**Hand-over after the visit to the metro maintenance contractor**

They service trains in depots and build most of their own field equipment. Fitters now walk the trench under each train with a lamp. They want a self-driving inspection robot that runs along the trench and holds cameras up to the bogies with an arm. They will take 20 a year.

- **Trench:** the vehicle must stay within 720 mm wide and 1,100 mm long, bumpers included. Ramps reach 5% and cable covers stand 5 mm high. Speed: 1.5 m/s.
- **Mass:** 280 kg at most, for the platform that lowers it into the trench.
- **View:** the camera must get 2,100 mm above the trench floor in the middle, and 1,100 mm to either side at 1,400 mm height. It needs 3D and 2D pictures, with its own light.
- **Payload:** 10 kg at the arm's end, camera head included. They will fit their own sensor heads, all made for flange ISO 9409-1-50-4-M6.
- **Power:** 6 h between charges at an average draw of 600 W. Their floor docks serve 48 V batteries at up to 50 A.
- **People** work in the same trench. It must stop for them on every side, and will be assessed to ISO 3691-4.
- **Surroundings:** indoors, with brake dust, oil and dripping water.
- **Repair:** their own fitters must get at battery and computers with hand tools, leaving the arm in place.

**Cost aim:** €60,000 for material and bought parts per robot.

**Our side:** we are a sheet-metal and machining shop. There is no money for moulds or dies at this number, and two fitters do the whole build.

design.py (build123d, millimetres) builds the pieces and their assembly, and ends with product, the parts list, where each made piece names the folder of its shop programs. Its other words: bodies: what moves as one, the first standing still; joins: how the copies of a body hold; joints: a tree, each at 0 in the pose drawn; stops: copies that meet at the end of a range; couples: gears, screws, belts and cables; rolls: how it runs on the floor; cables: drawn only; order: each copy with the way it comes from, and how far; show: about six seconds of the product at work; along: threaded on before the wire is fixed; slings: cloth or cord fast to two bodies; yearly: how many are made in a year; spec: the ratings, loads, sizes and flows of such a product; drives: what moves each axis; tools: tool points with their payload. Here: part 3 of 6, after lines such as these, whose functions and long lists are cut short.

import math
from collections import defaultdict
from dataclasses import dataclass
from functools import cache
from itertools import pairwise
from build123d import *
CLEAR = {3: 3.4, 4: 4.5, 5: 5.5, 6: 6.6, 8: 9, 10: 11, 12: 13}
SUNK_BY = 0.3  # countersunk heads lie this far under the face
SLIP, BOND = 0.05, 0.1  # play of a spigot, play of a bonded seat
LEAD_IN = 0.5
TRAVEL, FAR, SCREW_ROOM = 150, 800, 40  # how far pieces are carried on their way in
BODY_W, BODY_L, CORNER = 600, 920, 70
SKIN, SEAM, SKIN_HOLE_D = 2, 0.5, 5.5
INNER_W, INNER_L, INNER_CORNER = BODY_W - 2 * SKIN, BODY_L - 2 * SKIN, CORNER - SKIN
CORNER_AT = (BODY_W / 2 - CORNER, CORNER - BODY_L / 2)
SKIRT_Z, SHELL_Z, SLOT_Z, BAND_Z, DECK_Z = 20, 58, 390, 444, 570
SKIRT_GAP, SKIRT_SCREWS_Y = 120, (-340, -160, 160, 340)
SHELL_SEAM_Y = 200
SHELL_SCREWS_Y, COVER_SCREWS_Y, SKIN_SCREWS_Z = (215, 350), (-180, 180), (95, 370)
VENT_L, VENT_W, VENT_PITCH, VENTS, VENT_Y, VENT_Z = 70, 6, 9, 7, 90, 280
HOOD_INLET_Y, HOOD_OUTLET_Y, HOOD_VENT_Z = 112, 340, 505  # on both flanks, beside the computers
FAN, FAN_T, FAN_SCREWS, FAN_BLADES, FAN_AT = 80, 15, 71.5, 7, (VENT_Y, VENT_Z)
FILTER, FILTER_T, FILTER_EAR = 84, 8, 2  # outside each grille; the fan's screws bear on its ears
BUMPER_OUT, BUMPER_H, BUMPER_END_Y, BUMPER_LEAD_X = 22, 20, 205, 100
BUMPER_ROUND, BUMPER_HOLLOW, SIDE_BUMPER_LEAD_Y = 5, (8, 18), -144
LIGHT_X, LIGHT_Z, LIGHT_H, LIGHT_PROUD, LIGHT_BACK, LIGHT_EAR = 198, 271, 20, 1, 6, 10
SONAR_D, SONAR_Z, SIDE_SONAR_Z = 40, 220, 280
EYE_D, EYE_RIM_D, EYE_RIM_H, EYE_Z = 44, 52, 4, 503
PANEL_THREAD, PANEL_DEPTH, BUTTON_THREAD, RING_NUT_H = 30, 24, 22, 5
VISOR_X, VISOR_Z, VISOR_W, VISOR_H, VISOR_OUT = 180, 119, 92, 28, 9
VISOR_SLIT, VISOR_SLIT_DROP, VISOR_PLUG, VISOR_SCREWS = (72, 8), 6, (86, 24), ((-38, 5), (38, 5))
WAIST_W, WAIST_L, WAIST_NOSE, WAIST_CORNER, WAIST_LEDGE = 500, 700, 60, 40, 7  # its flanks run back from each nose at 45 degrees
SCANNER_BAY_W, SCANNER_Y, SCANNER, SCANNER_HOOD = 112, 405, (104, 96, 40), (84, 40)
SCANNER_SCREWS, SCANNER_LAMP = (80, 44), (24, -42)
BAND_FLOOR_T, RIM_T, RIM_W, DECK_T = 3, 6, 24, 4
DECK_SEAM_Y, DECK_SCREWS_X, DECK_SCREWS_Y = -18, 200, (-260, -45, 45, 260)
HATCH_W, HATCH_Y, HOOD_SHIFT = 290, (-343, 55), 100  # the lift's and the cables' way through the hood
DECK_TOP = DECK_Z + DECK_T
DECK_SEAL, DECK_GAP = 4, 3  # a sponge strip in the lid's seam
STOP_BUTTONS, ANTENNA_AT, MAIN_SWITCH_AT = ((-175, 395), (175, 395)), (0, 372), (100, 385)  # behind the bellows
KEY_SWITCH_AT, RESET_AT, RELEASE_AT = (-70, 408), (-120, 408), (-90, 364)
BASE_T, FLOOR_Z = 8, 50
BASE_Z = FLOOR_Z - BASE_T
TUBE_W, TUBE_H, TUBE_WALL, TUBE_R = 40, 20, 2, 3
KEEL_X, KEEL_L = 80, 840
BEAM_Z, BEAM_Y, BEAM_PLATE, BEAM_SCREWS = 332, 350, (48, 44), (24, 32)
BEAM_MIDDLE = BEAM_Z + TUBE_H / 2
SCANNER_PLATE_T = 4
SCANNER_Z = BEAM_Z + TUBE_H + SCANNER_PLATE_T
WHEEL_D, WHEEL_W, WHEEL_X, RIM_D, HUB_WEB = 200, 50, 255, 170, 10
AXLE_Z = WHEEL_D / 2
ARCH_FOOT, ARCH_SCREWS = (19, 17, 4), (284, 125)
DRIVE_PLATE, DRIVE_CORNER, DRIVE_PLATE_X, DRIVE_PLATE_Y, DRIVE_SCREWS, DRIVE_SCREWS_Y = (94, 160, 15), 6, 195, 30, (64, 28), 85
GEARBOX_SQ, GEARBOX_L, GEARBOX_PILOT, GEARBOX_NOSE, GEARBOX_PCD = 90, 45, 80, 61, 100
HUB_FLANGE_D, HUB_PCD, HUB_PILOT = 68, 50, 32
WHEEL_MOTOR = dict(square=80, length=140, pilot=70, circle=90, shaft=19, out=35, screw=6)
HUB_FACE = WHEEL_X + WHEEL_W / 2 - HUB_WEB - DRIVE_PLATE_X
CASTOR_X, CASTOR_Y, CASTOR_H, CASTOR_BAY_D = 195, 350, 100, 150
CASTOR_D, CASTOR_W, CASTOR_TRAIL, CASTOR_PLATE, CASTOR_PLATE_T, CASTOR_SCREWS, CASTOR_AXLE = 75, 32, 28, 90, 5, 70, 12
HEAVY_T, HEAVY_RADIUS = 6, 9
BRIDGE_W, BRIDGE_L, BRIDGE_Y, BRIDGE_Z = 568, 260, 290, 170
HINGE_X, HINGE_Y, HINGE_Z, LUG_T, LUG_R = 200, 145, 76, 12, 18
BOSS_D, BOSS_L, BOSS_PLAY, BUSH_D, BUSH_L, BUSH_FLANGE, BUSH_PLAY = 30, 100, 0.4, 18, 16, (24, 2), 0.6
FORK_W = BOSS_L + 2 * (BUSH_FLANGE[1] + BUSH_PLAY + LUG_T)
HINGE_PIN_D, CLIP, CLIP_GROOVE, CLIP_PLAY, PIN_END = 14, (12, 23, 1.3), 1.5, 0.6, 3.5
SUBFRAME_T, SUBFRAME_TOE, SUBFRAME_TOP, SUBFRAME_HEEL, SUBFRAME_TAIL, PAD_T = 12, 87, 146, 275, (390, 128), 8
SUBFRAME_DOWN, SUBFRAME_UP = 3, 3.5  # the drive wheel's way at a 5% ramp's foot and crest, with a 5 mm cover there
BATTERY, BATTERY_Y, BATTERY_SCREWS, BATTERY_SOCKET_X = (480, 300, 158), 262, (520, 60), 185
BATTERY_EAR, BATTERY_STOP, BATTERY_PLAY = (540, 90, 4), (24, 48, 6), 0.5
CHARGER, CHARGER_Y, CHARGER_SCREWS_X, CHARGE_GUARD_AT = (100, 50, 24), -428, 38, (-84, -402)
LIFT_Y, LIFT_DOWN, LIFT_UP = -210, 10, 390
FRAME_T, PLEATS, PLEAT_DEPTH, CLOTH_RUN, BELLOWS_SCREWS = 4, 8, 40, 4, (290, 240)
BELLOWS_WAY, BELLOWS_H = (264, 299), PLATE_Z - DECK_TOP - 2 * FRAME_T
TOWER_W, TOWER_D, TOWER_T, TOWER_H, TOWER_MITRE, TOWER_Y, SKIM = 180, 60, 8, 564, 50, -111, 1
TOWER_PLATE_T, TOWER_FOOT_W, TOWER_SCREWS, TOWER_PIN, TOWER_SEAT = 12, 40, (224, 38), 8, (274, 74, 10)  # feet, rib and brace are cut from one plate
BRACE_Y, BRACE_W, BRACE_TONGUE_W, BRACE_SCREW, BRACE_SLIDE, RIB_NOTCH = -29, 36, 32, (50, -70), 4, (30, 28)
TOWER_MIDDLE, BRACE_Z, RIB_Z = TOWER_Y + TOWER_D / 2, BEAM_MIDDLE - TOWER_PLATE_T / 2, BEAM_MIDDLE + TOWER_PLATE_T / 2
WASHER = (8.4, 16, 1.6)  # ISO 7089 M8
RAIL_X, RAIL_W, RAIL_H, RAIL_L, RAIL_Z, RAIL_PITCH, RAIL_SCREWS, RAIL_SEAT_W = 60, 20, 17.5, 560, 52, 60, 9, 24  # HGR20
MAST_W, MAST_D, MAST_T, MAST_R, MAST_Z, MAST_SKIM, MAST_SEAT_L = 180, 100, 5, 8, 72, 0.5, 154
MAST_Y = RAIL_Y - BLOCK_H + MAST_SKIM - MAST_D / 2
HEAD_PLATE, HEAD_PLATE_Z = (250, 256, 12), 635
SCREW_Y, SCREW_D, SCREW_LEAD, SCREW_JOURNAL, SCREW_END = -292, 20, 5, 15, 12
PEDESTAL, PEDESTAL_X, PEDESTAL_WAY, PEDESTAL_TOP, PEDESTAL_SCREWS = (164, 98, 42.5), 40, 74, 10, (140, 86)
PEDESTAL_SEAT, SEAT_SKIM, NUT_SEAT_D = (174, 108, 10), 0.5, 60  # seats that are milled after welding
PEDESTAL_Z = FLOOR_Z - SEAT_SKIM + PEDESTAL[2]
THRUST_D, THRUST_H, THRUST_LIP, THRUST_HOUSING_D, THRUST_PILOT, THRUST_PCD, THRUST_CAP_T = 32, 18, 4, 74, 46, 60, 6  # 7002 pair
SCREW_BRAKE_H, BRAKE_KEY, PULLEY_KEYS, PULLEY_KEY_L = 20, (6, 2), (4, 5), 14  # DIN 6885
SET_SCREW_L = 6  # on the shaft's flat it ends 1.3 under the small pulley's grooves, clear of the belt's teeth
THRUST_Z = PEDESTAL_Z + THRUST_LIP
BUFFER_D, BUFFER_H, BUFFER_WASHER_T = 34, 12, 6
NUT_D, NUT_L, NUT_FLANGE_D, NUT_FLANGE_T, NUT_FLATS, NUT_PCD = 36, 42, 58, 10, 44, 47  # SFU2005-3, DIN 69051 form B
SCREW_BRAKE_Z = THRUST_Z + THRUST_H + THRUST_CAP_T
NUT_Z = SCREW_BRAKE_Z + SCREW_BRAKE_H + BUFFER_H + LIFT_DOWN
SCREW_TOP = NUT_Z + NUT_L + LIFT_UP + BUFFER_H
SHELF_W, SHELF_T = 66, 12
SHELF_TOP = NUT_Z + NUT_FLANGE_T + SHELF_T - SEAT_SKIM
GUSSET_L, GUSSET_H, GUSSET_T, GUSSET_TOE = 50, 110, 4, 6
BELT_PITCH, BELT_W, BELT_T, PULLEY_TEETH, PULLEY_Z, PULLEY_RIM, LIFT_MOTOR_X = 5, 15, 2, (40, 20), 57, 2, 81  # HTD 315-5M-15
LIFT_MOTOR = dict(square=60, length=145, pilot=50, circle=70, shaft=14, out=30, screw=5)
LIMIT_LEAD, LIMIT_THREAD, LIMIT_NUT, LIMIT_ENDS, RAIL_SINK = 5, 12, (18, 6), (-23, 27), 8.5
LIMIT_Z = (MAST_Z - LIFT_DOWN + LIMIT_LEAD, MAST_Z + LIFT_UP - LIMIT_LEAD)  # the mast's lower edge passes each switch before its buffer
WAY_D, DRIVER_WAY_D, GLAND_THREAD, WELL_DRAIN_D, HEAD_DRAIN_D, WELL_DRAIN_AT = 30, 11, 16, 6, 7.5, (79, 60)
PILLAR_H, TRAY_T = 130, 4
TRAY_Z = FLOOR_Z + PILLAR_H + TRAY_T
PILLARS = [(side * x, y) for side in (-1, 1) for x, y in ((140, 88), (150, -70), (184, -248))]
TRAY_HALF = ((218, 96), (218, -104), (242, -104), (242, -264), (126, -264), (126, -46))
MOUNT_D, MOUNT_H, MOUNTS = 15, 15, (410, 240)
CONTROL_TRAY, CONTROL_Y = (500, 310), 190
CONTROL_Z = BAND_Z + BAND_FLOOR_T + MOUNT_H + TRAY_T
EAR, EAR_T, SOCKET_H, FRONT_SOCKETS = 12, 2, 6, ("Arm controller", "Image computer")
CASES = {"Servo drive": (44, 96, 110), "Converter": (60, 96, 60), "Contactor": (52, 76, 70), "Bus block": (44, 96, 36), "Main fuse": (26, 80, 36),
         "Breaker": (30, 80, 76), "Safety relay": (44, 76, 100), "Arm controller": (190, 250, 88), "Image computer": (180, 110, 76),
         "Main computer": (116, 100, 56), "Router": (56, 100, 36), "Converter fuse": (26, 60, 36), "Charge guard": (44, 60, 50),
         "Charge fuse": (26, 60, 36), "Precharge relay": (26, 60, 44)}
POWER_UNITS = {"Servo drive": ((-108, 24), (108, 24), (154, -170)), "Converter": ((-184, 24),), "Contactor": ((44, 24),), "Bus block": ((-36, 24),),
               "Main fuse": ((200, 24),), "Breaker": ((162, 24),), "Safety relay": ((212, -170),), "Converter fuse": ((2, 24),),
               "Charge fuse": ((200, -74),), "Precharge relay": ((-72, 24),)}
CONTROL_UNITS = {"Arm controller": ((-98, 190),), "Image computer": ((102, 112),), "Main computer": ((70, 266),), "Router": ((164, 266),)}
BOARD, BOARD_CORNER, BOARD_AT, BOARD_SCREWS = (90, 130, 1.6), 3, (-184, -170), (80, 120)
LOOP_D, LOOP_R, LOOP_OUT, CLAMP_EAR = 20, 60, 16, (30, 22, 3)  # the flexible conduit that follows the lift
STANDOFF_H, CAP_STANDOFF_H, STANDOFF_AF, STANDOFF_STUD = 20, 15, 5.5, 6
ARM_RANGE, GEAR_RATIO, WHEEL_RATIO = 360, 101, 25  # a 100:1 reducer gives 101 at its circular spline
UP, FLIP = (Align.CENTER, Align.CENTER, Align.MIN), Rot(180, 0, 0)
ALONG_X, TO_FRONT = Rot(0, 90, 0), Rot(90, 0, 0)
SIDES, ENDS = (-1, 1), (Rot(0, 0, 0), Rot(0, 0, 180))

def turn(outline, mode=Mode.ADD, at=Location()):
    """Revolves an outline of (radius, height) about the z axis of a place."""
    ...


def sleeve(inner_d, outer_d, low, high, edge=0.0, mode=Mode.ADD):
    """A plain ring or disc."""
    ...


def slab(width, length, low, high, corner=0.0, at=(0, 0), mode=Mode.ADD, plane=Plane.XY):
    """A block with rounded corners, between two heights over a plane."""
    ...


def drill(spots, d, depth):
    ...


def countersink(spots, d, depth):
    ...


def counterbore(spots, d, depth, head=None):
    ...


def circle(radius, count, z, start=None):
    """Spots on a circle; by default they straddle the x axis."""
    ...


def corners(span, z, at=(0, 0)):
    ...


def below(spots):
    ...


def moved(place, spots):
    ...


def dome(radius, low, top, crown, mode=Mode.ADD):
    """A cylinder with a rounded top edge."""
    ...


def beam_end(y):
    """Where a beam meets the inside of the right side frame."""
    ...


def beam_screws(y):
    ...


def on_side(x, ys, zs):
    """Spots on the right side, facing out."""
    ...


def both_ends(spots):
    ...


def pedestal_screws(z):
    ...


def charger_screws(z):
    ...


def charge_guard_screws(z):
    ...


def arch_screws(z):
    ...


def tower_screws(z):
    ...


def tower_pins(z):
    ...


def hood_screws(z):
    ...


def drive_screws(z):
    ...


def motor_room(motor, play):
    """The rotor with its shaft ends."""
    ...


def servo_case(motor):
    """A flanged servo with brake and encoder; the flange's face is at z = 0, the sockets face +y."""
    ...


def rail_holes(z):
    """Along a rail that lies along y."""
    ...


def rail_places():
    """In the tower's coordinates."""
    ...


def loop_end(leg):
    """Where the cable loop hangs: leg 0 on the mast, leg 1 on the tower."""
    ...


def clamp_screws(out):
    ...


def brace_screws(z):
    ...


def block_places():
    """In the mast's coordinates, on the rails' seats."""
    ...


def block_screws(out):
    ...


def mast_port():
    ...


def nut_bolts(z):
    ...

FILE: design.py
def make_ball_screw():
    """Drawn from the floor, with its ends as sold; the ball track is left plain"""
    with BuildPart() as screw:
        end, journal, r, neck = SCREW_END / 2, SCREW_JOURNAL / 2, SCREW_D / 2, SCREW_TOP - BUFFER_H
        turn([(0, PULLEY_Z), (end, PULLEY_Z, LEAD_IN), (end, THRUST_Z - 11), (journal, THRUST_Z - 11, LEAD_IN), (journal, THRUST_Z + THRUST_H), (r, THRUST_Z + THRUST_H),
              (r, neck), (end, neck), (end, SCREW_TOP), (0, SCREW_TOP)])
        slab(2, SCREW_END, PULLEY_Z, PULLEY_Z + BELT_W + 2, at=(-end, 0), mode=Mode.SUBTRACT)
        slab(PULLEY_KEYS[0], PULLEY_KEYS[0], PULLEY_Z + 3, PULLEY_Z + 3 + PULLEY_KEY_L, at=(end - 0.5, 0), mode=Mode.SUBTRACT)
        slab(2 * BRAKE_KEY[1], BRAKE_KEY[0], THRUST_Z + THRUST_H, SCREW_BRAKE_Z + SCREW_BRAKE_H, at=(r, 0), mode=Mode.SUBTRACT)
        drill([Pos(0, 0, SCREW_TOP)], 6, 14)
    return screw.part


def make_ball_nut():
    with BuildPart() as nut:
        bore = (SCREW_D + BOND) / 2
        turn([(bore, 0), (NUT_FLANGE_D / 2, 0, LEAD_IN), (NUT_FLANGE_D / 2, NUT_FLANGE_T), (NUT_D / 2, NUT_FLANGE_T), (NUT_D / 2, NUT_L, LEAD_IN), (bore, NUT_L)])
        slab(NUT_FLATS, 2 * NUT_FLANGE_D, 0, NUT_L, mode=Mode.INTERSECT)
        drill(nut_bolts(NUT_FLANGE_T), CLEAR[6], NUT_FLANGE_T)
    return nut.part


def make_buffer(bore):
    with BuildPart() as buffer:
        sleeve(bore, BUFFER_D, 0, BUFFER_H, 1)
    return buffer.part


def make_buffer_washer():
    with BuildPart() as washer:
        sleeve(CLEAR[6], BUFFER_D, 0, BUFFER_WASHER_T)
    return washer.part


def pulley_r(teeth):
    return teeth * BELT_PITCH / (2 * math.pi) - 0.57


def make_pulley(teeth, bore, key, rims):
    """With a keyway, and across from it a set screw toward +x. Only the small one has rims, so the belt slides on and off the large one."""
    r, top = pulley_r(teeth), BELT_W + 0.5 + 2 * PULLEY_RIM
    with BuildPart() as pulley:
        with BuildSketch():
            Circle(r)
            with PolarLocations(r - 0.5, teeth):
                Circle(1.5, mode=Mode.SUBTRACT)
        extrude(amount=top)
        if rims:
            sleeve(0, 2 * r + 6, 0, PULLEY_RIM)
            sleeve(0, 2 * r + 6, top - PULLEY_RIM, top)
        slab(key - 0.4, key, 0, top, at=(-bore / 2, 0), mode=Mode.SUBTRACT)
        drill([Pos(0, 0, top)], bore, top)
        drill([Pos(r, 0, top / 2) * ALONG_X], 5, r - 2)
    return pulley.part


def make_lift_belt():
    """Its back, drawn without the teeth that lie in the pulleys' grooves"""
    large, small = (pulley_r(teeth) for teeth in PULLEY_TEETH)
    lean = math.asin((large - small) / LIFT_MOTOR_X)
    with BuildPart() as belt:
        with BuildSketch():
            for grow, mode in ((BELT_T, Mode.ADD), (0, Mode.SUBTRACT)):
                touch = [(x + (r + grow) * math.sin(lean), (r + grow) * math.cos(lean)) for x, r in ((0, large), (LIFT_MOTOR_X, small))]
                Polygon(*[(x, -y) for x, y in touch], *reversed(touch), align=None, mode=mode)
                Circle(large + grow, mode=mode)
                with Locations((LIFT_MOTOR_X, 0)):
                    Circle(small + grow, mode=mode)
        extrude(amount=BELT_W)
    return belt.part


def make_lift_motor():
    return servo_case(LIFT_MOTOR)


def make_lift_motor_shaft():
    with BuildPart() as shaft:
        turn(motor_room(LIFT_MOTOR, 0))
        slab(LIFT_MOTOR["shaft"], 2, 10, LIFT_MOTOR["out"], at=(0, LIFT_MOTOR["shaft"] / 2), mode=Mode.SUBTRACT)
        slab(PULLEY_KEYS[1], PULLEY_KEYS[1] - 1, LIFT_MOTOR["out"] - 1 - PULLEY_KEY_L, LIFT_MOTOR["out"] - 1, at=(0, -LIFT_MOTOR["shaft"] / 2))
    return shaft.part


def make_limit_switch():
    with BuildPart() as switch:
        sleeve(0, LIMIT_THREAD, *LIMIT_ENDS, LEAD_IN)
    return switch.part


# ================================================================ skin, drawn where it stands
def wall(width, length, corner, low, high):
    slab(width, length, low, high, corner)
    slab(width - 2 * SKIN, length - 2 * SKIN, low, high, corner - SKIN, mode=Mode.SUBTRACT)


def keep_front(y):
    split(bisect_by=Plane.XZ.offset(y), keep=Keep.TOP)


def on_end(x, z, depth=0):
    return Pos(x, depth - BODY_L / 2, z) * TO_FRONT


def shell_screws(x):
    return [spot for end, side in zip(ENDS, (-1, 1)) for spot in moved(end, on_side(x, [side * y for y in SHELL_SCREWS_Y], SKIN_SCREWS_Z))]


def make_end_shell():
    """The yellow lower shell of either end. The far one comes off for the battery."""
    with BuildPart() as shell:
        wall(BODY_W, BODY_L, CORNER, SHELL_Z, SLOT_Z - SEAM)
        keep_front(SHELL_SEAM_Y + SEAM)
        for side in SIDES:
            slab(BODY_W - 2 * LIGHT_X, 2 * CORNER, LIGHT_Z - LIGHT_H / 2 - 0.2, LIGHT_Z + LIGHT_H / 2 + 0.2, at=(side * BODY_W / 2, -BODY_L / 2), mode=Mode.SUBTRACT)
            slab(*VISOR_PLUG, -SKIN, 0, 3, mode=Mode.SUBTRACT, plane=Plane(on_end(side * VISOR_X, VISOR_Z)))
        drill([on_end(0, SONAR_Z)], PANEL_THREAD + 0.5, SKIN)
        drill(shell_screws(BODY_W / 2) + [on_end(BUMPER_LEAD_X, SHELL_Z + BUMPER_H / 2)], SKIN_HOLE_D, SKIN)
    return shell.part


def vents(plane, at):
    """A grille whose slots are too narrow for a finger."""
    with BuildSketch(plane) as slots:
        with Locations(at), GridLocations(0, VENT_PITCH, 1, VENTS):
            SlotOverall(VENT_L, VENT_W)
    extrude(slots.sketch, SKIN, mode=Mode.SUBTRACT)


def make_side_cover():
    """Drawn flat, about the floor under its middle"""
    with BuildPart() as cover:
        slab(2 * (SHELL_SEAM_Y - SEAM), SLOT_Z - SEAM - SHELL_Z, 0, SKIN, at=(0, (SLOT_Z - SEAM + SHELL_Z) / 2))
        for side in SIDES:
            vents(Plane.XY, (side * VENT_Y, VENT_Z))
        drill([Pos(0, SIDE_SONAR_Z, SKIN)], PANEL_THREAD + 0.5, SKIN)
        drill([Pos(y, z, SKIN) for y in COVER_SCREWS_Y for z in SKIN_SCREWS_Z] + [Pos(SIDE_BUMPER_LEAD_Y, SHELL_Z + BUMPER_H / 2, SKIN)], SKIN_HOLE_D, SKIN)
        drill(fan_screws(SKIN, FAN_AT), CLEAR[4], SKIN)
    return cover.part


def fan_screws(z, at=(0, 0)):
    return corners((FAN_SCREWS, FAN_SCREWS), z, at)


def make_fan():
    """Frame, struts and impeller in one"""
    with BuildPart() as fan:
        slab(FAN, FAN, -FAN_T, 0, 4)
        sleeve(FAN / 2.5, FAN - 4, -FAN_T, 0, mode=Mode.SUBTRACT)
        with Locations(*circle(FAN / 3, 4, -FAN_T + 1)):
            Box(FAN / 3, 3, 2)
        with Locations(*[spot * Rot(35, 0, 0) for spot in circle(FAN / 3.2, FAN_BLADES, 1 - FAN_T / 2)]):
            Box(FAN / 3.6, 14, 1)
        drill(fan_screws(0), 4, FAN_T)
    return fan.part


def make_fan_filter():
    """Frame and mat in one; the mat is changed from outside, without tools"""
    with BuildPart() as unit:
        slab(FILTER, FILTER, 0, FILTER_T, 4)
        with Locations(*[Pos(0, y, FILTER_T) for y in range(-24, 25, 12)]):
            Box(64, 6, 3, mode=Mode.SUBTRACT)
        counterbore(fan_screws(FILTER_T), 4, FILTER_T, FILTER_T - FILTER_EAR)
    return unit.part


def make_skirt():
    """The blue strip round one side; the two leave a gap in the middle of each end."""
    with BuildPart() as skirt:
        wall(BODY_W, BODY_L, CORNER, SKIRT_Z, SHELL_Z - SEAM)
        split(bisect_by=Plane.YZ.offset(SKIRT_GAP / 2), keep=Keep.TOP)
        drill(on_side(BODY_W / 2, SKIRT_SCREWS_Y, [BASE_Z + BASE_T / 2]), SKIN_HOLE_D, SKIN)
    return skirt.part


def make_bumper():
    """A hollow rubber switch strip, laid round the end shell."""
    with BuildPart() as bumper:
        slab(BODY_W + 2 * BUMPER_OUT, BODY_L + 2 * BUMPER_OUT, SHELL_Z, SHELL_Z + BUMPER_H, CORNER + BUMPER_OUT)
        fillet(bumper.edges().group_by(Axis.Z)[0] + bumper.edges().group_by(Axis.Z)[-1], BUMPER_ROUND)
        for out, mode in zip(reversed(BUMPER_HOLLOW), (Mode.SUBTRACT, Mode.ADD)):
            slab(BODY_W + 2 * out, BODY_L + 2 * out, SHELL_Z + BUMPER_ROUND, SHELL_Z + BUMPER_H - BUMPER_ROUND, CORNER + out, mode=mode)
        slab(BODY_W, BODY_L, SHELL_Z, SHELL_Z + BUMPER_H, CORNER, mode=Mode.SUBTRACT)
        keep_front(BUMPER_END_Y)
    return bumper.part


def make_side_bumper():
    """The same strip along a side cover, so that the switch runs all round the body"""
    inner, outer = BUMPER_HOLLOW
    with BuildPart() as bumper:
        slab(2 * (SHELL_SEAM_Y - SEAM), BUMPER_H, 0, BUMPER_OUT)
        fillet(bumper.edges().filter_by(Axis.X).group_by(Axis.Z)[-1], BUMPER_ROUND)
        slab(2 * SHELL_SEAM_Y, BUMPER_H - 2 * BUMPER_ROUND, inner, outer, mode=Mode.SUBTRACT)
    return bumper.part


def corner_band(inner, outer, ear, height):
    """A strip round a corner, drawn about the corner's centre; it runs past the light's ends by the ear."""
    with BuildSketch() as band:
        with Locations((-BODY_W / 2, BODY_W / 2)):
            RectangleRounded(BODY_W + 2 * outer, BODY_W + 2 * outer, outer)
            RectangleRounded(BODY_W + 2 * inner, BODY_W + 2 * inner, inner, mode=Mode.SUBTRACT)
        with Locations((LIGHT_X - CORNER_AT[0] - ear, ear)):
            Rectangle(BODY_W / 2, BODY_W / 2, align=(Align.MIN, Align.MAX), mode=Mode.INTERSECT)
    extrude(band.sketch, height / 2, both=True)


def make_light_lens():
    """Frosted acrylic: a rib fills the shell's slot, and two ears lie behind the sheet."""
    start, rise = LIGHT_X - CORNER_AT[0] + 0.3, SKIN + LIGHT_PROUD
    with BuildPart() as lens:
        corner_band(INNER_CORNER, CORNER + LIGHT_PROUD, 0, LIGHT_H)
        with BuildSketch():
            Polygon((start, -INNER_CORNER), (start + 2 * rise, -INNER_CORNER - 2 * rise), (start - 1, -INNER_CORNER - 2 * rise), (start - 1, -INNER_CORNER), align=None)
            Polygon((INNER_CORNER, -0.3), (INNER_CORNER, 1), (INNER_CORNER + 2 * rise, 1), (INNER_CORNER + 2 * rise, -0.3 - 2 * rise), align=None)
        extrude(amount=LIGHT_H, both=True, mode=Mode.SUBTRACT)
        corner_band(INNER_CORNER - LIGHT_BACK, INNER_CORNER, LIGHT_EAR, LIGHT_H)
    return lens.part


def make_led_tape():
    with BuildPart() as tape:
        corner_band(INNER_CORNER - LIGHT_BACK - 2.5, INNER_CORNER - LIGHT_BACK, 0, 12)
    return tape.part


def make_sensor_visor():
    """The small yellow hood over each low slot."""
    with BuildPart() as visor:
        with BuildSketch(Plane.YZ):
            Polygon((-VISOR_H / 2, 0), (VISOR_H / 2, 0), (VISOR_H / 2, 3), (0, VISOR_OUT), (-VISOR_H / 2, VISOR_OUT), align=None)
        extrude(amount=VISOR_W / 2, both=True)
        slab(VISOR_PLUG[0] - 0.6, VISOR_PLUG[1] - 0.6, 0.2 - SKIN, 0, 3)
        slab(*VISOR_SLIT, -SKIN, VISOR_OUT, 2, (0, -VISOR_SLIT_DROP), Mode.SUBTRACT)
        drill(below([Pos(*spot, -SKIN) for spot in VISOR_SCREWS]), 2.3, 7)
    return visor.part


def make_range_sensor():
    with BuildPart() as sensor:
        slab(VISOR_W + 6, VISOR_H, -SKIN - 3, -SKIN, 3)
        slab(64, 20, -SKIN - 15, -SKIN - 3, 2)
        slab(VISOR_SLIT[0] - 1, VISOR_SLIT[1] - 1, -SKIN, VISOR_OUT - 2, 2, (0, -VISOR_SLIT_DROP))
        drill([Pos(*spot, -SKIN) for spot in VISOR_SCREWS], CLEAR[3], 3)
    return sensor.part


def make_tapping_screw():
    with BuildPart() as screw:
        turn([(0, -9.5), (0.3, -9.5), (1.45, -7.2), (1.45, 0), (2.75, 0), (2.75, 2.4, 1), (0, 2.4)])
    return screw.part


def make_sonar():
    with BuildPart() as sonar:
        turn([(0, -PANEL_DEPTH), (PANEL_THREAD / 2, -PANEL_DEPTH, 1), (PANEL_THREAD / 2, 0), (SONAR_D / 2, 0), (SONAR_D / 2, 3, 1), (SONAR_D / 2 - 6, 3), (SONAR_D / 2 - 6, 2.5), (0, 2.5)])
    return sonar.part


def make_camera_bezel():
    with BuildPart() as bezel:
        hole, seat, outer = PANEL_THREAD / 2 + 0.5, EYE_D / 2 + 0.2, EYE_RIM_D / 2
        turn([(hole, 0), (outer, 0), (outer, EYE_RIM_H, 1), (seat, EYE_RIM_H, LEAD_IN), (seat, 1), (hole, 1)])
    return bezel.part


def make_body_camera():
    with BuildPart() as camera:
        turn([(0, -PANEL_DEPTH), (PANEL_THREAD / 2, -PANEL_DEPTH, 1), (PANEL_THREAD / 2, 1), (EYE_D / 2, 1), (EYE_D / 2, EYE_RIM_H - 0.5), (EYE_D / 2 - 4, EYE_RIM_H - 0.5),
              (6, 1.5), (0, 2.5)])
    return camera.part


def waist_corners(inset=0):
    """The octagon of the waist, from its left side round the near nose."""
    x, y, nose = WAIST_W / 2 - inset, WAIST_L / 2 - inset, WAIST_NOSE / 2 - inset * math.tan(math.pi / 8)
    near = [(-x, x - nose - y), (-nose, -y), (nose, -y), (x, x - nose - y)]
    return near + [(-across, -along) for across, along in near]


@cache
def waist_outline(inset):
    with BuildSketch() as outline:
        Polygon(*waist_corners(inset), align=None)
        fillet(outline.vertices(), WAIST_CORNER - inset)
    return outline.sketch

def make_slot_floor():
    """The lower body's top, with a bay for each scanner, and a way for the driver under each rear mount of the control tray."""
    opening = waist_outline(WAIST_LEDGE)
    with BuildPart() as floor:
        with BuildSketch():
            RectangleRounded(BODY_W, BODY_L, CORNER)
            add(opening, mode=Mode.SUBTRACT)
            with Locations((0, -BODY_L / 2), (0, BODY_L / 2)):
                RectangleRounded(SCANNER_BAY_W, BODY_L - WAIST_L - 10, 6, mode=Mode.SUBTRACT)
        extrude(amount=SKIN)
        drill(both_ends(hood_screws(SKIN)), SKIN_HOLE_D, SKIN)
        drill([spot for spot in mount_spots(SKIN) if spot.position.Y > CONTROL_Y], DRIVER_WAY_D, SKIN)
    return floor.part


def make_waist():
    """The back wall of the slot, in two halves. It lies in the 85 degrees that each scanner leaves out, so the two fields meet 50 mm outside the side bumpers."""
    section = waist_outline(0) - waist_outline(SKIN)
    with BuildPart() as waist:
        with BuildSketch(Plane.XY.offset(SLOT_Z + SKIN)):
            add(section)
        extrude(amount=BAND_Z - SLOT_Z - SKIN)
        keep_front(0)
    return waist.part


def mount_spots(z):
    return corners(MOUNTS, z, (0, CONTROL_Y))


def make_band_floor():
    inside = waist_outline(WAIST_LEDGE)
    with BuildPart() as floor:
        slab(INNER_W, INNER_L, 0, BAND_FLOOR_T, INNER_CORNER)
        with BuildSketch():
            with Locations((0, sum(HATCH_Y) / 2)):
                RectangleRounded(HATCH_W, HATCH_Y[1] - HATCH_Y[0], 10)
            add(inside, mode=Mode.INTERSECT)
        extrude(amount=BAND_FLOOR_T, mode=Mode.SUBTRACT)
        drill(both_ends(hood_screws(BAND_FLOOR_T)), DRIVER_WAY_D, BAND_FLOOR_T)
        drill(mount_spots(BAND_FLOOR_T), CLEAR[4], BAND_FLOOR_T)
    return floor.part


def band_half():
    wall(BODY_W, BODY_L, CORNER, BAND_Z, DECK_Z)
    keep_front(0)
    drill([on_end(0, EYE_Z)], PANEL_THREAD + 0.5, SKIN)


def make_upper_band():
    """The near half, with the round opening."""
    with BuildPart() as band:
        band_half()
    return band.part


def hood_vent(side, y):
    """On the inside of the rear band's flank, facing out."""
    return Pos(side * INNER_W / 2, -y, HOOD_VENT_Z) * Rot(90, side * 90, 0)


def make_rear_band():
    """The far half, drawn at the near end. On each flank a fan blows in on the computers, and the air leaves behind them:
    50 m3 an hour take their 250 W away with a rise of 15 K; what the filter mats let through is to be tested"""
    with BuildPart() as band:
        band_half()
        for side in SIDES:
            for y in (HOOD_INLET_Y, HOOD_OUTLET_Y):
                vents(Plane(hood_vent(side, y)), (0, 0))
            drill(moved(hood_vent(side, HOOD_INLET_Y), fan_screws(SKIN)), CLEAR[4], SKIN)
    return band.part


def deck_screws(z):
    x, y = (INNER_W - RIM_W) / 2, (INNER_L - RIM_W) / 2
    return both_ends([Pos(x, along, z) for along in DECK_SCREWS_Y] + [Pos(side * DECK_SCREWS_X, y, z) for side in SIDES])


def make_deck_rim():
    """Welded in the band's top, to take the deck's screws; its bar lies under the lid's seam"""
    with BuildPart() as rim:
        slab(INNER_W, INNER_L, 0, RIM_T, INNER_CORNER)
        slab(INNER_W - 2 * RIM_W, INNER_L - 2 * RIM_W, 0, RIM_T, INNER_CORNER - RIM_W, mode=Mode.SUBTRACT)
        slab(INNER_W - RIM_W, RIM_W, 0, RIM_T, at=(0, DECK_SEAM_Y))
        drill(deck_screws(RIM_T), 4, RIM_T)
    return rim.part


def make_deck():
    """The front half of the top, under the bellows."""
    with BuildPart() as deck:
        slab(BODY_W, BODY_L, 0, DECK_T, CORNER)
        slab(*BELLOWS_WAY, 0, DECK_T, 6, (0, LIFT_Y), Mode.SUBTRACT)
        countersink(deck_screws(DECK_T), 4, DECK_T)
        drill(corners(BELLOWS_SCREWS, DECK_T, (0, LIFT_Y)), CLEAR[4], DECK_T)
        keep_front(DECK_GAP / 2 - DECK_SEAM_Y)
    return deck.part


def make_deck_lid():
    """The rear half comes off for the computers, with arm and bellows in place"""
    with BuildPart() as lid:
        slab(BODY_W, BODY_L, 0, DECK_T, CORNER)
        countersink(deck_screws(DECK_T), 4, DECK_T)
        drill([Pos(*spot, DECK_T) for spot in (*STOP_BUTTONS, ANTENNA_AT, KEY_SWITCH_AT, RESET_AT, RELEASE_AT, MAIN_SWITCH_AT)], BUTTON_THREAD + 0.5, DECK_T)
        split(bisect_by=Plane.XZ.offset(-DECK_SEAM_Y - DECK_GAP / 2), keep=Keep.BOTTOM)
    return lid.part


def make_deck_seal():
    """Stuck on the deck's rear edge, drawn free; the lid squeezes it by a quarter"""
    with BuildPart() as seal:
        slab(BODY_W, DECK_SEAL, 0, DECK_T, at=(0, DECK_SEAM_Y + (DECK_SEAL - DECK_GAP) / 2))
    return seal.part


def make_stop_button():
    with BuildPart() as button:
        r = BUTTON_THREAD / 2
        turn([(0, -45), (r - 1, -45), (r - 1, -16), (r, -16), (r, 0), (15, 0), (15, 10, 1), (9, 10), (9, 17), (20, 19, 1), (20, 27, 3), (0, 30)])
    return button.part


def make_key_switch():
    with BuildPart() as switch:
        r = BUTTON_THREAD / 2
        turn([(0, -45), (r - 1, -45), (r - 1, -16), (r, -16), (r, 0), (15, 0), (15, 8, 1), (0, 8)])
        slab(18, 2.5, 8, 26, 1)
    return switch.part


def make_push_button():
    with BuildPart() as button:
        r = BUTTON_THREAD / 2
        turn([(0, -45), (r - 1, -45), (r - 1, -16), (r, -16), (r, 0), (15, 0), (15, 9, 1), (12, 9), (12, 7), (0, 7)])
    return button.part


def make_main_switch():
    """The contacts hang under the lid by their threaded neck, which carries the handle. Drawn switched on"""
    with BuildPart() as switch:
        r = BUTTON_THREAD / 2
        turn([(0, -44), (28, -44, 3), (28, -DECK_T), (r, -DECK_T), (r, 12), (r - 2, 12), (r - 2, 16), (0, 16)])
    return switch.part


def make_main_switch_handle():
    with BuildPart() as handle:
        sleeve(0, 44, 8, 20, 2)
        slab(60, 12, 14, 34, 5)
        turn([(0, 8), (BUTTON_THREAD / 2, 8), (BUTTON_THREAD / 2, 12), (BUTTON_THREAD / 2 - 2, 12), (BUTTON_THREAD / 2 - 2, 16), (0, 16)], Mode.SUBTRACT)
    return handle.part


def make_antenna():
    with BuildPart() as antenna:
        dome(32, 0, 22, 12)
        sleeve(0, BUTTON_THREAD, -16, 0)
    return antenna.part


# ================================================================ electrics
def make_laser_scanner():
    with BuildPart() as scanner:
        slab(*SCANNER[:2], 0, SCANNER[2], 14)
        r, top = SCANNER_HOOD[0] / 2, SCANNER[2] + SCANNER_HOOD[1]
        turn([(0, SCANNER[2]), (r - 9, SCANNER[2]), (r, top - 5), (r, top, 1), (0, top)])
        drill(below(corners(SCANNER_SCREWS, 0)), 4, 8)
    return scanner.part


def make_scanner_lamp():
    with BuildPart() as lamp:
        dome(3.5, 0, 6, 3)
    return lamp.part


def make_battery():
    width, length, height = BATTERY
    with BuildPart() as battery:
        slab(width, length, 0, height, 10)
        slab(*BATTERY_EAR[:2], 0, BATTERY_EAR[2], 4)
        slab(70, 8, height - 30, height - 4, at=(BATTERY_SOCKET_X, -length / 2 - 4))
        slab(140, 8, height - 46, height - 34, at=(0, length / 2 + 4))
        drill(corners(BATTERY_SCREWS, BATTERY_EAR[2]), CLEAR[6], BATTERY_EAR[2])
    return battery.part


def make_charging_block():
    with BuildPart() as block:
        slab(*CHARGER[:2], -CHARGER[2], 0, 4)
        for side in SIDES:
            slab(26, 36, -CHARGER[2] - 2, -CHARGER[2], 3, (side * CHARGER[0] / 4, 0))
        drill([Pos(side * CHARGER_SCREWS_X, 0, 0) for side in SIDES], 5, 10)
    return block.part


def case_screws(name, z):
    width, length, _ = CASES[name]
    across = width / 2 - 10 if width > 80 else 0
    return [Pos(side * across, side * (length + EAR) / 2, z) for side in SIDES]


def make_case(name):
    """A bought unit on two ears, with ribbed flanks and a strip of keyed sockets on its top or its front."""
    width, length, height = CASES[name]
    with BuildPart() as case:
        slab(width, length, 0, height, 2)
        slab(width, length + 2 * EAR, 0, EAR_T, 2)
        if name in FRONT_SOCKETS:
            slab(width - 50, SOCKET_H, height / 2 - 9, height / 2 + 9, at=(0, -(length + SOCKET_H) / 2))
        else:
            slab(min(width - 8, 24), length - 8, height, height + SOCKET_H)
        if height > 50:
            with Locations(*[Pos(side * width / 2, 0, z) for side in SIDES for z in range(14, height - 8, 12)]):
                Box(4, length - 12, 5, mode=Mode.SUBTRACT)
        drill(case_screws(name, EAR_T), CLEAR[4], EAR_T)
    return case.part


def unit_screws(units, z):
    return [spot for name, places in units.items() for place in places for spot in moved(Pos(*place), case_screws(name, z))]


def make_power_tray():
    """Lies over the wheel motors and reaches forward on both sides of the lift"""
    with BuildPart() as tray:
        with BuildSketch() as outline:
            Polygon(*[(-x, y) for x, y in TRAY_HALF], *reversed(TRAY_HALF), align=None)
            fillet(outline.vertices(), 6)
        extrude(amount=TRAY_T)
        drill([Pos(*spot, TRAY_T) for spot in PILLARS], CLEAR[6], TRAY_T)
        drill(unit_screws(POWER_UNITS, TRAY_T), 4, TRAY_T)
        drill(corners(BOARD_SCREWS, TRAY_T, BOARD_AT), 3, TRAY_T)
    return tray.part


def make_control_tray():
    with BuildPart() as tray:
        slab(*CONTROL_TRAY, 0, TRAY_T, 10, (0, CONTROL_Y))
        drill(mount_spots(TRAY_T), CLEAR[4], TRAY_T)
        drill(unit_screws(CONTROL_UNITS, TRAY_T), 4, TRAY_T)
    return tray.part


def make_rubber_mount():
    with BuildPart() as mount:
        turn([(0, 0), (MOUNT_D / 2, 0), (MOUNT_D / 2, 2), (MOUNT_D / 2 - 2, MOUNT_H / 2), (MOUNT_D / 2, MOUNT_H - 2), (MOUNT_D / 2, MOUNT_H), (0, MOUNT_H)])
        drill([Pos(0, 0, MOUNT_H), FLIP], 4, 6)
    return mount.part


def make_signal_board():
    """Lamp drivers, sensor inputs, the buzzer and a CAN link to the main computer."""
    with BuildPart() as board:
        slab(*BOARD[:2], 0, BOARD[2], BOARD_CORNER)
        drill(corners(BOARD_SCREWS, BOARD[2]), 3.2, BOARD[2])
    return board.part


# ================================================================ where each copy stands, and in which order it goes in
places, bodies, joins = defaultdict(list), defaultdict(list), []
HERE, ABOVE, UNDER, FRONT, BACK = Location(), (0, 0, 1), (0, 0, -1), (0, -1, 0), (0, 1, 0)


def numbers(vector):
    return [round(value, 4) for value in Vector(vector)]


def point(place, *offset):
    return numbers((place * Pos(*(offset or (0, 0, 0)))).position)


def heading(place, way=ABOVE):
    return numbers((place * Pos(*way)).position - place.position)


class Bench:
    """A sequence of assembly steps. Spots are given in the bench's own place, ways in the piece's own axes."""

    def __init__(self, name, body, place=HERE):
        self.name, self.body, self.place, self.steps = name, body, place, []

    def copy(self, piece, spot=HERE, body=None):
        places[piece].append(self.place * spot)
        name = f"{piece}-{len(places[piece])}"
        bodies[body or self.body].append(name)
        return name

    def step(self, copies, way, travel=TRAVEL, onward=()):
        """onward: further moves on the way out, in the product's axes."""
        self.steps.append({"put": copies, **({"path": [numbers(Vector(way) * travel), *onward]} if onward else {"from": way, "travel": travel})})

    def put(self, piece, spot=HERE, way=ABOVE, body=None, travel=TRAVEL, **held):
        """One copy; held names its joins, such as weld=[copies]."""
        name = self.copy(piece, spot, body)
        self.step([name], heading(self.place * spot, way), travel)
        joins.extend([name, other, kind] for kind, others in held.items() for other in others)
        return name

    def wind(self, piece, spot=HERE, body=None, **held):
        """A strip, belt or spiral ring that is wound into its place."""
        name = self.copy(piece, spot, body)
        self.steps.append({"put": [name], "in_place": "wound"})
        joins.extend([name, other, kind] for kind, others in held.items() for other in others)

    def unit(self, parts, spot=HERE, way=ABOVE, travel=TRAVEL):
        """The parts (piece, body, and a spot if it has one) of a bought unit, which go in together."""
        names = [self.copy(piece, spot * (rest[0] if rest else HERE), body) for piece, body, *rest in parts]
        self.step(names, heading(self.place * spot, way), travel)
        return names

    def several(self, piece, spots, way=ABOVE, body=None, travel=TRAVEL, onward=()):
        """Screws and the like; those that come from one side share a step."""
        by_way = defaultdict(list)
        for spot in spots:
            by_way[tuple(heading(self.place * spot, way))].append(self.copy(piece, spot, body))
        for side, names in by_way.items():
            self.step(names, list(side), travel, onward)
        return [name for names in by_way.values() for name in names]

    def cap_screws(self, d, length, spots, body=None):
        return self.several(f"Cap screw M{d}x{length}", spots, body=body, travel=length + SCREW_ROOM)

    def button_screws(self, d, length, spots, body=None):
        return self.several(f"Button screw M{d}x{length}", spots, body=body, travel=length + SCREW_ROOM)

    def sunk_screws(self, d, length, spots, body=None):
        return self.several(f"Countersunk screw M{d}x{length}", [spot * Pos(0, 0, -SUNK_BY) for spot in spots], body=body, travel=length + SCREW_ROOM)

    def take(self, group, way=ABOVE, travel=TRAVEL, path=None):
        """What was built on another bench; the way is in that bench's axes."""
        self.steps.append({"group": group.name, "steps": group.steps})
        self.steps.append({"put": ["@" + group.name], **({"path": path} if path else {"from": heading(group.place, way), "travel": travel})})


joints, couples, drives, wired = [], [], [], []


def hinge(name, on, moves, place, **words):
    joints.append({"name": name, "type": "hinge", "on": on, "moves": moves, "at": point(place), "axis": heading(place), **words})


def panel_unit(bench, piece, spot, thread, sheet):
    bench.put(piece, spot)
    bench.put(f"Ring nut M{thread}", spot * Pos(0, 0, -sheet) * FLIP, travel=50)


# ---------------------------------------------------------------- welded frame
# Side frames and bumper bars are welded from the inside only, so that the skin lies flat on them. The side frames come while the floor beside them is free;
# the bridge then slides in between them, and its legs are welded from under its open ends. Tower and beams are bolted on after the seats are milled.
# Every screw of the running gear, the lift and the arm gets medium thread locker.
robot = Bench("robot", "frame")
base = robot.put("Base plate", Pos(0, 0, BASE_Z))
for side in SIDES:
    robot.put("Keel", Pos(side * KEEL_X, 0, BASE_Z - TUBE_H / 2) * Rot(0, 0, 90), UNDER, weld=[base])
HINGES = [end * Pos(HINGE_X, side * HINGE_Y, HINGE_Z) * Plane.YZ.location for end, side in zip(ENDS, (1, -1))]
for spot in HINGES:
    for along in (-FORK_W / 2, FORK_W / 2 - LUG_T):
        robot.put("Frame lug", spot * Pos(0, 0, along), BACK, weld=[base])
for end in ENDS:
    robot.put("Side frame", end, (1, 0, 0), weld=[base])
for side in SIDES:
    robot.put("Castor box", Pos(side * CASTOR_X, -CASTOR_Y, FLOOR_Z) * Rot(0, 0, 90), (-1, 0, 0), travel=FAR, weld=[base])
cradle = Bench("battery bridge", "frame")
bridge = cradle.put("Battery bridge", Pos(0, BRIDGE_Y, FLOOR_Z), weld=[base])
for side in SIDES:
    cradle.put("Battery stop", Pos(side * ((BATTERY[0] + BATTERY_STOP[0]) / 2 + BATTERY_PLAY), BATTERY_Y - BATTERY_EAR[1] / 2, BRIDGE_Z), weld=[bridge])
robot.take(cradle, BACK, FAR)
for end in ENDS:
    robot.put("Bumper bar", end * Pos(0, SEAM + HEAVY_T - INNER_L / 2, FLOOR_Z) * TO_FRONT, BACK, weld=[base])

# ---------------------------------------------------------------- subframes and castors
# Each side's subframe is a rocker that carries the drive wheel and the rear castor. The wheel takes three fifths of the load on its hinge
# wherever the floor lies, and the body stands on the two hinges and the front castors with no spring under it.
stops = []
for hand, side, spot in zip(("right", "left"), (1, -1), HINGES):
    body = f"{hand} subframe"
    subframe = Bench(body, body)
    beam = subframe.put("Subframe plate", Pos(side * (DRIVE_PLATE_X - SUBFRAME_T / 2) - SUBFRAME_T / 2, HINGE_Y, HINGE_Z) * Plane.YZ.location)
    boss = subframe.put("Hinge boss", spot, weld=[beam])
    subframe.put("Castor pad", Pos(side * CASTOR_X, CASTOR_Y, CASTOR_H), UNDER, weld=[beam])
    for end in (HERE, FLIP):
        subframe.put("Hinge bush", spot * end * Pos(0, 0, BOSS_L / 2), travel=40, press=[boss])
    robot.take(subframe, path=[[0, -240, 0], [0, 0, 100], [0, -FAR, 0]])
    robot.several("Hinge pin", [spot], UNDER, travel=FORK_W + 15, onward=[[0, -60, 0], [0, 0, FAR]])
    for along in (-CLIP_PLAY - CLIP[2] - FORK_W / 2 - 0.1, FORK_W / 2 + CLIP_PLAY + 0.1):
        robot.put("E-clip", spot * Pos(0, 0, along) * Rot(0, 0, -90), (-1, 0, 0), travel=22)
    hinge(body, "frame", body, Location(spot.position) * ALONG_X, range=[-SUBFRAME_UP, SUBFRAME_DOWN], holds_by="load")  # the floor moves it; a level one holds it at 0
    stops += [{"joint": body, "at": angle, "between": [beam, base]} for angle in (-SUBFRAME_UP, SUBFRAME_DOWN)]
rolling = []
for end, y in (("front", -CASTOR_Y), ("rear", CASTOR_Y)):
    for hand, x in (("left", -CASTOR_X), ("right", CASTOR_X)):
        carrier = "frame" if end == "front" else f"{hand} subframe"
        spot, axle = Pos(x, y, CASTOR_H), Pos(0, CASTOR_TRAIL, CASTOR_D / 2 - CASTOR_H) * ALONG_X
        fork, wheel = f"{end} {hand} castor swivel", f"{end} {hand} castor wheel"
        *_, tread = robot.unit([("Castor plate", carrier), ("Castor fork", fork), ("Castor wheel", wheel, axle)], spot, UNDER)
        robot.cap_screws(6, 12, moved(spot, below(corners((CASTOR_SCREWS, CASTOR_SCREWS), -CASTOR_PLATE_T))), carrier)
        hinge(fork, carrier, fork, spot)
        hinge(wheel, fork, wheel, spot * axle)
        rolling.append([wheel, tread])

# ---------------------------------------------------------------- lift
def beam_plates(bench, beam, y):
    for end, side in zip(ENDS, (1, -1)):
        bench.put("Beam plate", end * beam_end(side * y), weld=[beam])


def screw_in(bench, y, way):
    """A beam slides in between the side frames."""
    robot.take(bench, way, FAR)
    for end, side in zip(ENDS, (1, -1)):
        robot.sunk_screws(4, 10, moved(bench.place * end, beam_screws(side * y)))


TOWER, SEAT_Z = Pos(0, TOWER_Y, FLOOR_Z), FLOOR_Z - SEAT_SKIM
column = Bench("tower", "frame")
tower = column.put("Lift tower", TOWER)
feet = [column.put("Tower foot", Pos(0, TOWER_MIDDLE, SEAT_Z) * end, (1, 0, 0), weld=[tower]) for end in reversed(ENDS)]
column.put("Tower rib", Pos(0, 0, RIB_Z), BACK, weld=[tower])
for spot in moved(TOWER, rail_places()):
    column.put("Lift rail", spot)
    column.cap_screws(5, 16, moved(spot, rail_holes(RAIL_H - RAIL_SINK)))
LIMITS = [Pos(0, TOWER_Y, z) * TO_FRONT for z in LIMIT_Z]  # each is screwed in to 2 mm from the mast, and locked
column.several("Limit switch", LIMITS, UNDER)
column.several("Thin nut M12", [spot * Pos(0, 0, -TOWER_T) * FLIP for spot in LIMITS], travel=30)
robot.take(column, travel=FAR)
for foot, spot in zip(feet, tower_pins(BASE_Z)):
    robot.put("Dowel 8x20", spot, press=[base, foot])
robot.cap_screws(8, 20, tower_screws(SEAT_Z + TOWER_PLATE_T - SEAT_SKIM))
bracing = Bench("brace", "frame")
beam_plates(bracing, bracing.put("Tower brace", Pos(0, 0, BRACE_Z)), BRACE_Y)
screw_in(bracing, BRACE_Y, BACK)
robot.several("Washer M8", brace_screws(RIB_Z + TOWER_PLATE_T))
robot.cap_screws(8, 25, brace_screws(RIB_Z + TOWER_PLATE_T + WASHER[2]))
SCREW, LIFT_MOTOR_AT = Pos(0, SCREW_Y, 0), Pos(LIFT_MOTOR_X, 0, PEDESTAL_Z) * Rot(0, 0, 90) * FLIP
drive = Bench("lift drive", "frame", SCREW)
drive.put("Lift pedestal", Pos(0, 0, SEAT_Z))
drive.put("Thrust housing", Pos(0, 0, PEDESTAL_Z))
drive.unit([("Thrust bearing outer ring", "frame"), ("Thrust bearing inner ring", "lift screw")], Pos(0, 0, THRUST_Z))
drive.put("Thrust cap", Pos(0, 0, THRUST_Z + THRUST_H))
screw_brake, _ = drive.unit([("Screw brake", "frame"), ("Screw brake hub", "lift screw")], Pos(0, 0, SCREW_BRAKE_Z))
drive.cap_screws(5, 50, circle(THRUST_PCD / 2, 4, SCREW_BRAKE_Z + SCREW_BRAKE_H - 5.4))
drive.put("Lower buffer", Pos(0, 0, SCREW_BRAKE_Z + SCREW_BRAKE_H), glue=[screw_brake])
drive.unit([("Ball screw", "lift screw"), ("Ball nut", "lift", Pos(0, 0, NUT_Z))])
drive.put("Lock nut", Pos(0, 0, THRUST_Z), UNDER, "lift screw")
drive.several("Pulley key", [Pos(SCREW_END / 2 - 0.5, 0, PULLEY_Z + 3)], (1, 0, 0), "lift screw")
drive.put("Upper buffer", Pos(0, 0, SCREW_TOP - BUFFER_H), body="lift screw")
drive.put("Buffer washer", Pos(0, 0, SCREW_TOP), body="lift screw")
drive.cap_screws(6, 16, [Pos(0, 0, SCREW_TOP + BUFFER_WASHER_T)], "lift screw")
drive.unit([("Lift motor", "frame"), ("Lift motor shaft", "lift motor")], LIFT_MOTOR_AT, UNDER)
drive.put("Motor nut plate", Pos(LIFT_MOTOR_X, 0, PEDESTAL_Z - PEDESTAL_TOP - HEAVY_T), UNDER)
drive.cap_screws(5, 25, moved(LIFT_MOTOR_AT, below(circle(LIFT_MOTOR["circle"] / 2, 4, -8))))
for piece, body, spot, bore in (("Screw pulley", "lift screw", Rot(0, 0, 180), SCREW_END), ("Motor pulley", "lift motor", Pos(LIFT_MOTOR_X, 0), LIFT_MOTOR["shaft"])):
    drive.put(piece, spot * Pos(0, 0, PULLEY_Z), UNDER, body)
    drive.several("Set screw M5x6", [spot * Pos(bore / 2 - 1 + SET_SCREW_L, 0, PULLEY_Z + PULLEY_RIM + BELT_W / 2 + 0.25) * ALONG_X], body=body, travel=80)
drive.wind("Lift belt", Pos(0, 0, PULLEY_Z + PULLEY_RIM + 0.25))
robot.take(drive, travel=FAR)
robot.cap_screws(6, 50, moved(SCREW, pedestal_screws(PEDESTAL_Z)))  # tightened with the mast run down, so that the nut has centred the screw

MAST = Pos(0, MAST_Y, MAST_Z)
carriage = Bench("carriage", "lift")
mast = carriage.put("Lift mast", MAST)
carriage.put("Head plate", Pos(0, LIFT_Y, HEAD_PLATE_Z), weld=[mast])
shelf = carriage.put("Nut shelf", SCREW * Pos(0, 0, SHELF_TOP) * Rot(0, 180, 0), FRONT, weld=[mast])
for side in SIDES:
    carriage.put("Shelf gusset", Pos(side * (SHELF_W - GUSSET_T) / 2, MAST_Y - MAST_D / 2, SHELF_TOP) * Rot(0, 0, 180) * Plane.YZ.location, (1, 0, 0), weld=[mast, shelf])
carriage.put("Grommet", MAST * mast_port(), travel=30)
carriage.several("Lift rail block", moved(MAST, block_places()), UNDER)
carriage.several("Cap screw M5x10", moved(MAST, block_screws(MAST_T - MAST_SKIM)))
robot.take(carriage, travel=FAR)
robot.several("Cap screw M6x30", moved(SCREW, nut_bolts(SHELF_TOP)), body="lift", travel=2 * TRAVEL)  # from above the side frames, down between the gussets
robot.several("Nylon-insert nut M6", [SCREW * spot * FLIP * Rot(0, 0, 30) for spot in nut_bolts(NUT_Z)], body="lift", travel=12)
for leg, body in enumerate(("lift", "frame")):
    robot.put("Loop clamp", loop_end(leg), (-1, 0, 0), body, travel=50)
    robot.button_screws(5, 8, moved(loop_end(leg), clamp_screws(CLAMP_EAR[2])), body)
joints.append({"name": "lift", "type": "slide", "on": "frame", "moves": "lift", "at": point(MAST), "axis": list(ABOVE), "range": [-LIFT_DOWN, LIFT_UP]})
hinge("lift screw", "frame", "lift screw", SCREW * Pos(0, 0, THRUST_Z))
hinge("lift motor", "frame", "lift motor", SCREW * Pos(LIFT_MOTOR_X, 0, PEDESTAL_Z))
couples.append({"follows": "lift screw", "drive": "lift", "ratio": -360 / SCREW_LEAD, "between": ["Ball screw-1", "Ball nut-1"], "unit": True})
couples.append({"follows": "lift motor", "drive": "lift screw", "between": ["Motor pulley-1", "Screw pulley-1"], "belt": "Lift belt-1"})
drives.append({"joint": "lift", "by": ["Lift motor-1", "Lift motor shaft-1"], "rated": 2700, "peak": 4000, "speed": 50, "brake": True})
for name, end in zip(("near", "far"), ENDS):
    crossing = Bench(f"{name} beam", "frame", end)
    beam = crossing.put("Cross beam", Pos(0, -BEAM_Y, BEAM_MIDDLE))
    beam_plates(crossing, beam, -BEAM_Y)
    crossing.put("Scanner plate", Pos(0, -SCANNER_Y, BEAM_Z + TUBE_H), weld=[beam])
    screw_in(crossing, -BEAM_Y, FRONT)

# ---------------------------------------------------------------- drives, power tray, wheels, battery, scanners
# The motors' sockets face the rear, and are plugged before the tray goes over them.
AXLES = [end * Pos(DRIVE_PLATE_X, 0, AXLE_Z) * Plane.YZ.location * Rot(0, 0, angle) for end, angle in zip(ENDS, (-90, 90))]
for hand, spot in zip(("right", "left"), AXLES):
    carrier, wheel, rotor, motor = f"{hand} subframe", f"{hand} wheel", f"{hand} wheel motor", Pos(0, 0, -GEARBOX_L)
    unit = Bench(f"{hand} drive", carrier, spot)
    unit.put("Drive plate")
    _, output, sun = unit.unit([("Wheel gearbox", carrier), ("Wheel gearbox output", wheel), ("Wheel gearbox sun", rotor)], way=UNDER)
    unit.cap_screws(6, 25, circle(GEARBOX_PCD / 2, 4, DRIVE_PLATE[2]))
    case, shaft = unit.unit([("Wheel motor", carrier), ("Wheel motor shaft", rotor)], motor, UNDER)
    unit.cap_screws(6, 20, moved(motor, below(circle(WHEEL_MOTOR["circle"] / 2, 4, -8))))
    robot.take(unit, travel=FAR)
    robot.cap_screws(8, 25, moved(spot, drive_screws(DRIVE_PLATE[2])), carrier)
    axle = Location(spot.position) * ALONG_X
    hinge(wheel, carrier, wheel, axle)
    hinge(rotor, carrier, rotor, axle)
    couples.append({"follows": rotor, "drive": wheel, "ratio": WHEEL_RATIO, "between": [sun, output], "unit": True})
    # At 1.5 m/s the motor runs at 3,600 a minute, above its rated 3,000, and gives five sixths of its rated torque.
    drives.append({"joint": wheel, "by": [case, shaft], "rated": 35, "peak": 100, "speed": 860, "brake": True})

robot.several("Tray pillar", [Pos(*spot, FLOOR_Z) for spot in PILLARS])
power = Bench("power tray", "frame")
power.put("Power tray", Pos(0, 0, TRAY_Z - TRAY_T))
for piece, spots in POWER_UNITS.items():
    power.several(piece, [Pos(*spot, TRAY_Z) for spot in spots])
power.button_screws(4, 6, unit_screws(POWER_UNITS, TRAY_Z + EAR_T))
power.several("Standoff", corners(BOARD_SCREWS, TRAY_Z, BOARD_AT))
power.put("Signal board", Pos(*BOARD_AT, TRAY_Z + STANDOFF_H))
power.cap_screws(3, 8, corners(BOARD_SCREWS, TRAY_Z + STANDOFF_H + BOARD[2], BOARD_AT))
robot.take(power, path=[[0, 0, 6], [0, FAR, 0]])
robot.button_screws(6, 12, [Pos(*spot, TRAY_Z) for spot in PILLARS])

for hand, end, spot in zip(("right", "left"), ENDS, AXLES):
    wheel = f"{hand} wheel"
    robot.put("Wheel housing", end * Pos(0, 0, FLOOR_Z), (1, 0, 0))
    robot.button_screws(4, 10, moved(end, arch_screws(FLOOR_Z + ARCH_FOOT[2])))
    tyred = Bench(f"{hand} hub", wheel, spot * Pos(0, 0, HUB_FACE))
    tyre = tyred.put("Tyre", way=UNDER, glue=[tyred.put("Wheel hub")])
    robot.take(tyred)
    robot.cap_screws(6, 16, moved(tyred.place, circle(HUB_PCD / 2, 6, HUB_WEB)), wheel)
    rolling.append([wheel, tyre])

CHARGER_AT = Pos(0, CHARGER_Y, BASE_Z)
robot.put("Charging block", CHARGER_AT, UNDER)
robot.cap_screws(5, 16, charger_screws(FLOOR_Z))
robot.put("Charge guard", Pos(*CHARGE_GUARD_AT, FLOOR_Z))
robot.several("Button screw M4x8", charge_guard_screws(FLOOR_Z + EAR_T), travel=70, onward=[[0, -FAR, 0]])
for end in ENDS:
    spot = end * Pos(0, -SCANNER_Y, SCANNER_Z)
    robot.unit([("Laser scanner", "frame"), ("Laser scanner lamp", "frame", Pos(*SCANNER_LAMP, SCANNER[2]))], spot)
    robot.button_screws(4, 10, moved(spot, below(corners(SCANNER_SCREWS, -SCANNER_PLATE_T))))
robot.put("Battery", Pos(0, BATTERY_Y, BRIDGE_Z), BACK, travel=FAR)
robot.cap_screws(6, 10, corners(BATTERY_SCREWS, BRIDGE_Z + BATTERY_EAR[2], (0, BATTERY_Y)))

# ---------------------------------------------------------------- skin
LIGHTS = [Pos(*CORNER_AT, LIGHT_Z), Pos(-CORNER_AT[0], CORNER_AT[1], LIGHT_Z) * Rot(0, 180, 0)]
for name, end in zip(("near", "far"), ENDS):
    robot.put("Skirt", end, (1, 0, 0), travel=FAR)
    robot.button_screws(4, 8, moved(end, on_side(BODY_W / 2, SKIRT_SCREWS_Y, [BASE_Z + BASE_T / 2])))
    dressed = Bench(f"{name} shell", "frame", end)
    shell = dressed.put("End shell")
    dressed.put("Bumper", way=FRONT, travel=FAR, glue=[shell])
    for spot in LIGHTS:
        lens = dressed.put("Light lens", spot, (-1, 1, 0), glue=[shell])
        dressed.put("LED tape", spot, (-1, 1, 0), glue=[lens])
    for side in SIDES:
        spot = on_end(side * VISOR_X, VISOR_Z)
        dressed.put("Sensor visor", spot)
        dressed.put("Range sensor", spot, UNDER)
        dressed.several("Tapping screw", moved(spot, below([Pos(*hole, -SKIN - 3) for hole in VISOR_SCREWS])))
    panel_unit(dressed, "Sonar", on_end(0, SONAR_Z), PANEL_THREAD, SKIN)
    robot.take(dressed, FRONT, FAR)
    robot.button_screws(4, 6, moved(end, shell_screws(BODY_W / 2)))
    cover = Bench(f"{name} side cover", "frame", end * Pos(INNER_W / 2, 0, 0) * Plane.YZ.location)
    flank = cover.put("Side cover")
    cover.put("Side bumper", Pos(0, SHELL_Z + BUMPER_H / 2, SKIN), glue=[flank])
    panel_unit(cover, "Sonar", Pos(0, SIDE_SONAR_Z, SKIN), PANEL_THREAD, SKIN)
    cover.put("Fan", Pos(*FAN_AT), UNDER)
    cover.put("Fan filter", Pos(*FAN_AT, SKIN))
    cover.button_screws(4, 10, fan_screws(SKIN + FILTER_EAR, FAN_AT))
    cover.put("Fan filter", Pos(-VENT_Y, VENT_Z, SKIN), glue=[flank])
    robot.take(cover)
    robot.button_screws(4, 6, moved(end, on_side(BODY_W / 2, COVER_SCREWS_Y, SKIN_SCREWS_Z)))

hood = Bench("hood", "frame")
band_floor = hood.put("Band floor", Pos(0, 0, BAND_Z))
waists = [hood.put("Waist", end, UNDER, weld=[band_floor]) for end in ENDS]
hood.put("Slot floor", Pos(0, 0, SLOT_Z), UNDER, weld=waists)

bands = [hood.put(piece, end, FRONT, travel=FAR, weld=[band_floor]) for piece, end in zip(("Upper band", "Rear band"), ENDS)]
hood.put("Deck rim", Pos(0, 0, DECK_Z - RIM_T), weld=bands)
hood.several("Rubber mount", mount_spots(BAND_Z + BAND_FLOOR_T))
hood.button_screws(4, 8, below(mount_spots(BAND_Z)))
for end in ENDS:
    hood.put("Camera bezel", end * on_end(0, EYE_Z))
    panel_unit(hood, "Body camera", end * on_end(0, EYE_Z), PANEL_THREAD, SKIN)
for side in SIDES:
    spot = ENDS[1] * hood_vent(side, HOOD_INLET_Y)
    hood.put("Fan", spot, UNDER)
    hood.put("Fan filter", spot * Pos(0, 0, SKIN))
    hood.button_screws(4, 10, moved(spot, fan_screws(SKIN + FILTER_EAR)))
    hood.put("Fan filter", ENDS[1] * hood_vent(side, HOOD_OUTLET_Y) * Pos(0, 0, SKIN), glue=[bands[1]])
robot.take(hood, path=[[0, 0, HOOD_SHIFT], [0, -HOOD_SHIFT, 0], [0, 0, FAR]])  # the head plate passes where the waist is wide
robot.several("Button screw M4x6", both_ends(hood_screws(SLOT_Z + SKIN)), travel=250)
control = Bench("control tray", "frame")
control.put("Control tray", Pos(0, 0, CONTROL_Z - TRAY_T))
for piece, spots in CONTROL_UNITS.items():
    control.several(piece, [Pos(*spot, CONTROL_Z) for spot in spots])
control.button_screws(4, 6, unit_screws(CONTROL_UNITS, CONTROL_Z + EAR_T))
robot.take(control, travel=FAR)
robot.button_screws(4, 8, mount_spots(CONTROL_Z))

top = Bench("deck", "frame")
deck = top.put("Deck", Pos(0, 0, DECK_Z))
top.put("Deck seal", Pos(0, 0, DECK_Z), BACK, glue=[deck])
lower_frame = top.put("Bellows frame", Pos(0, LIFT_Y, DECK_TOP))
top.button_screws(4, 8, below(corners(BELLOWS_SCREWS, DECK_Z, (0, LIFT_Y))))
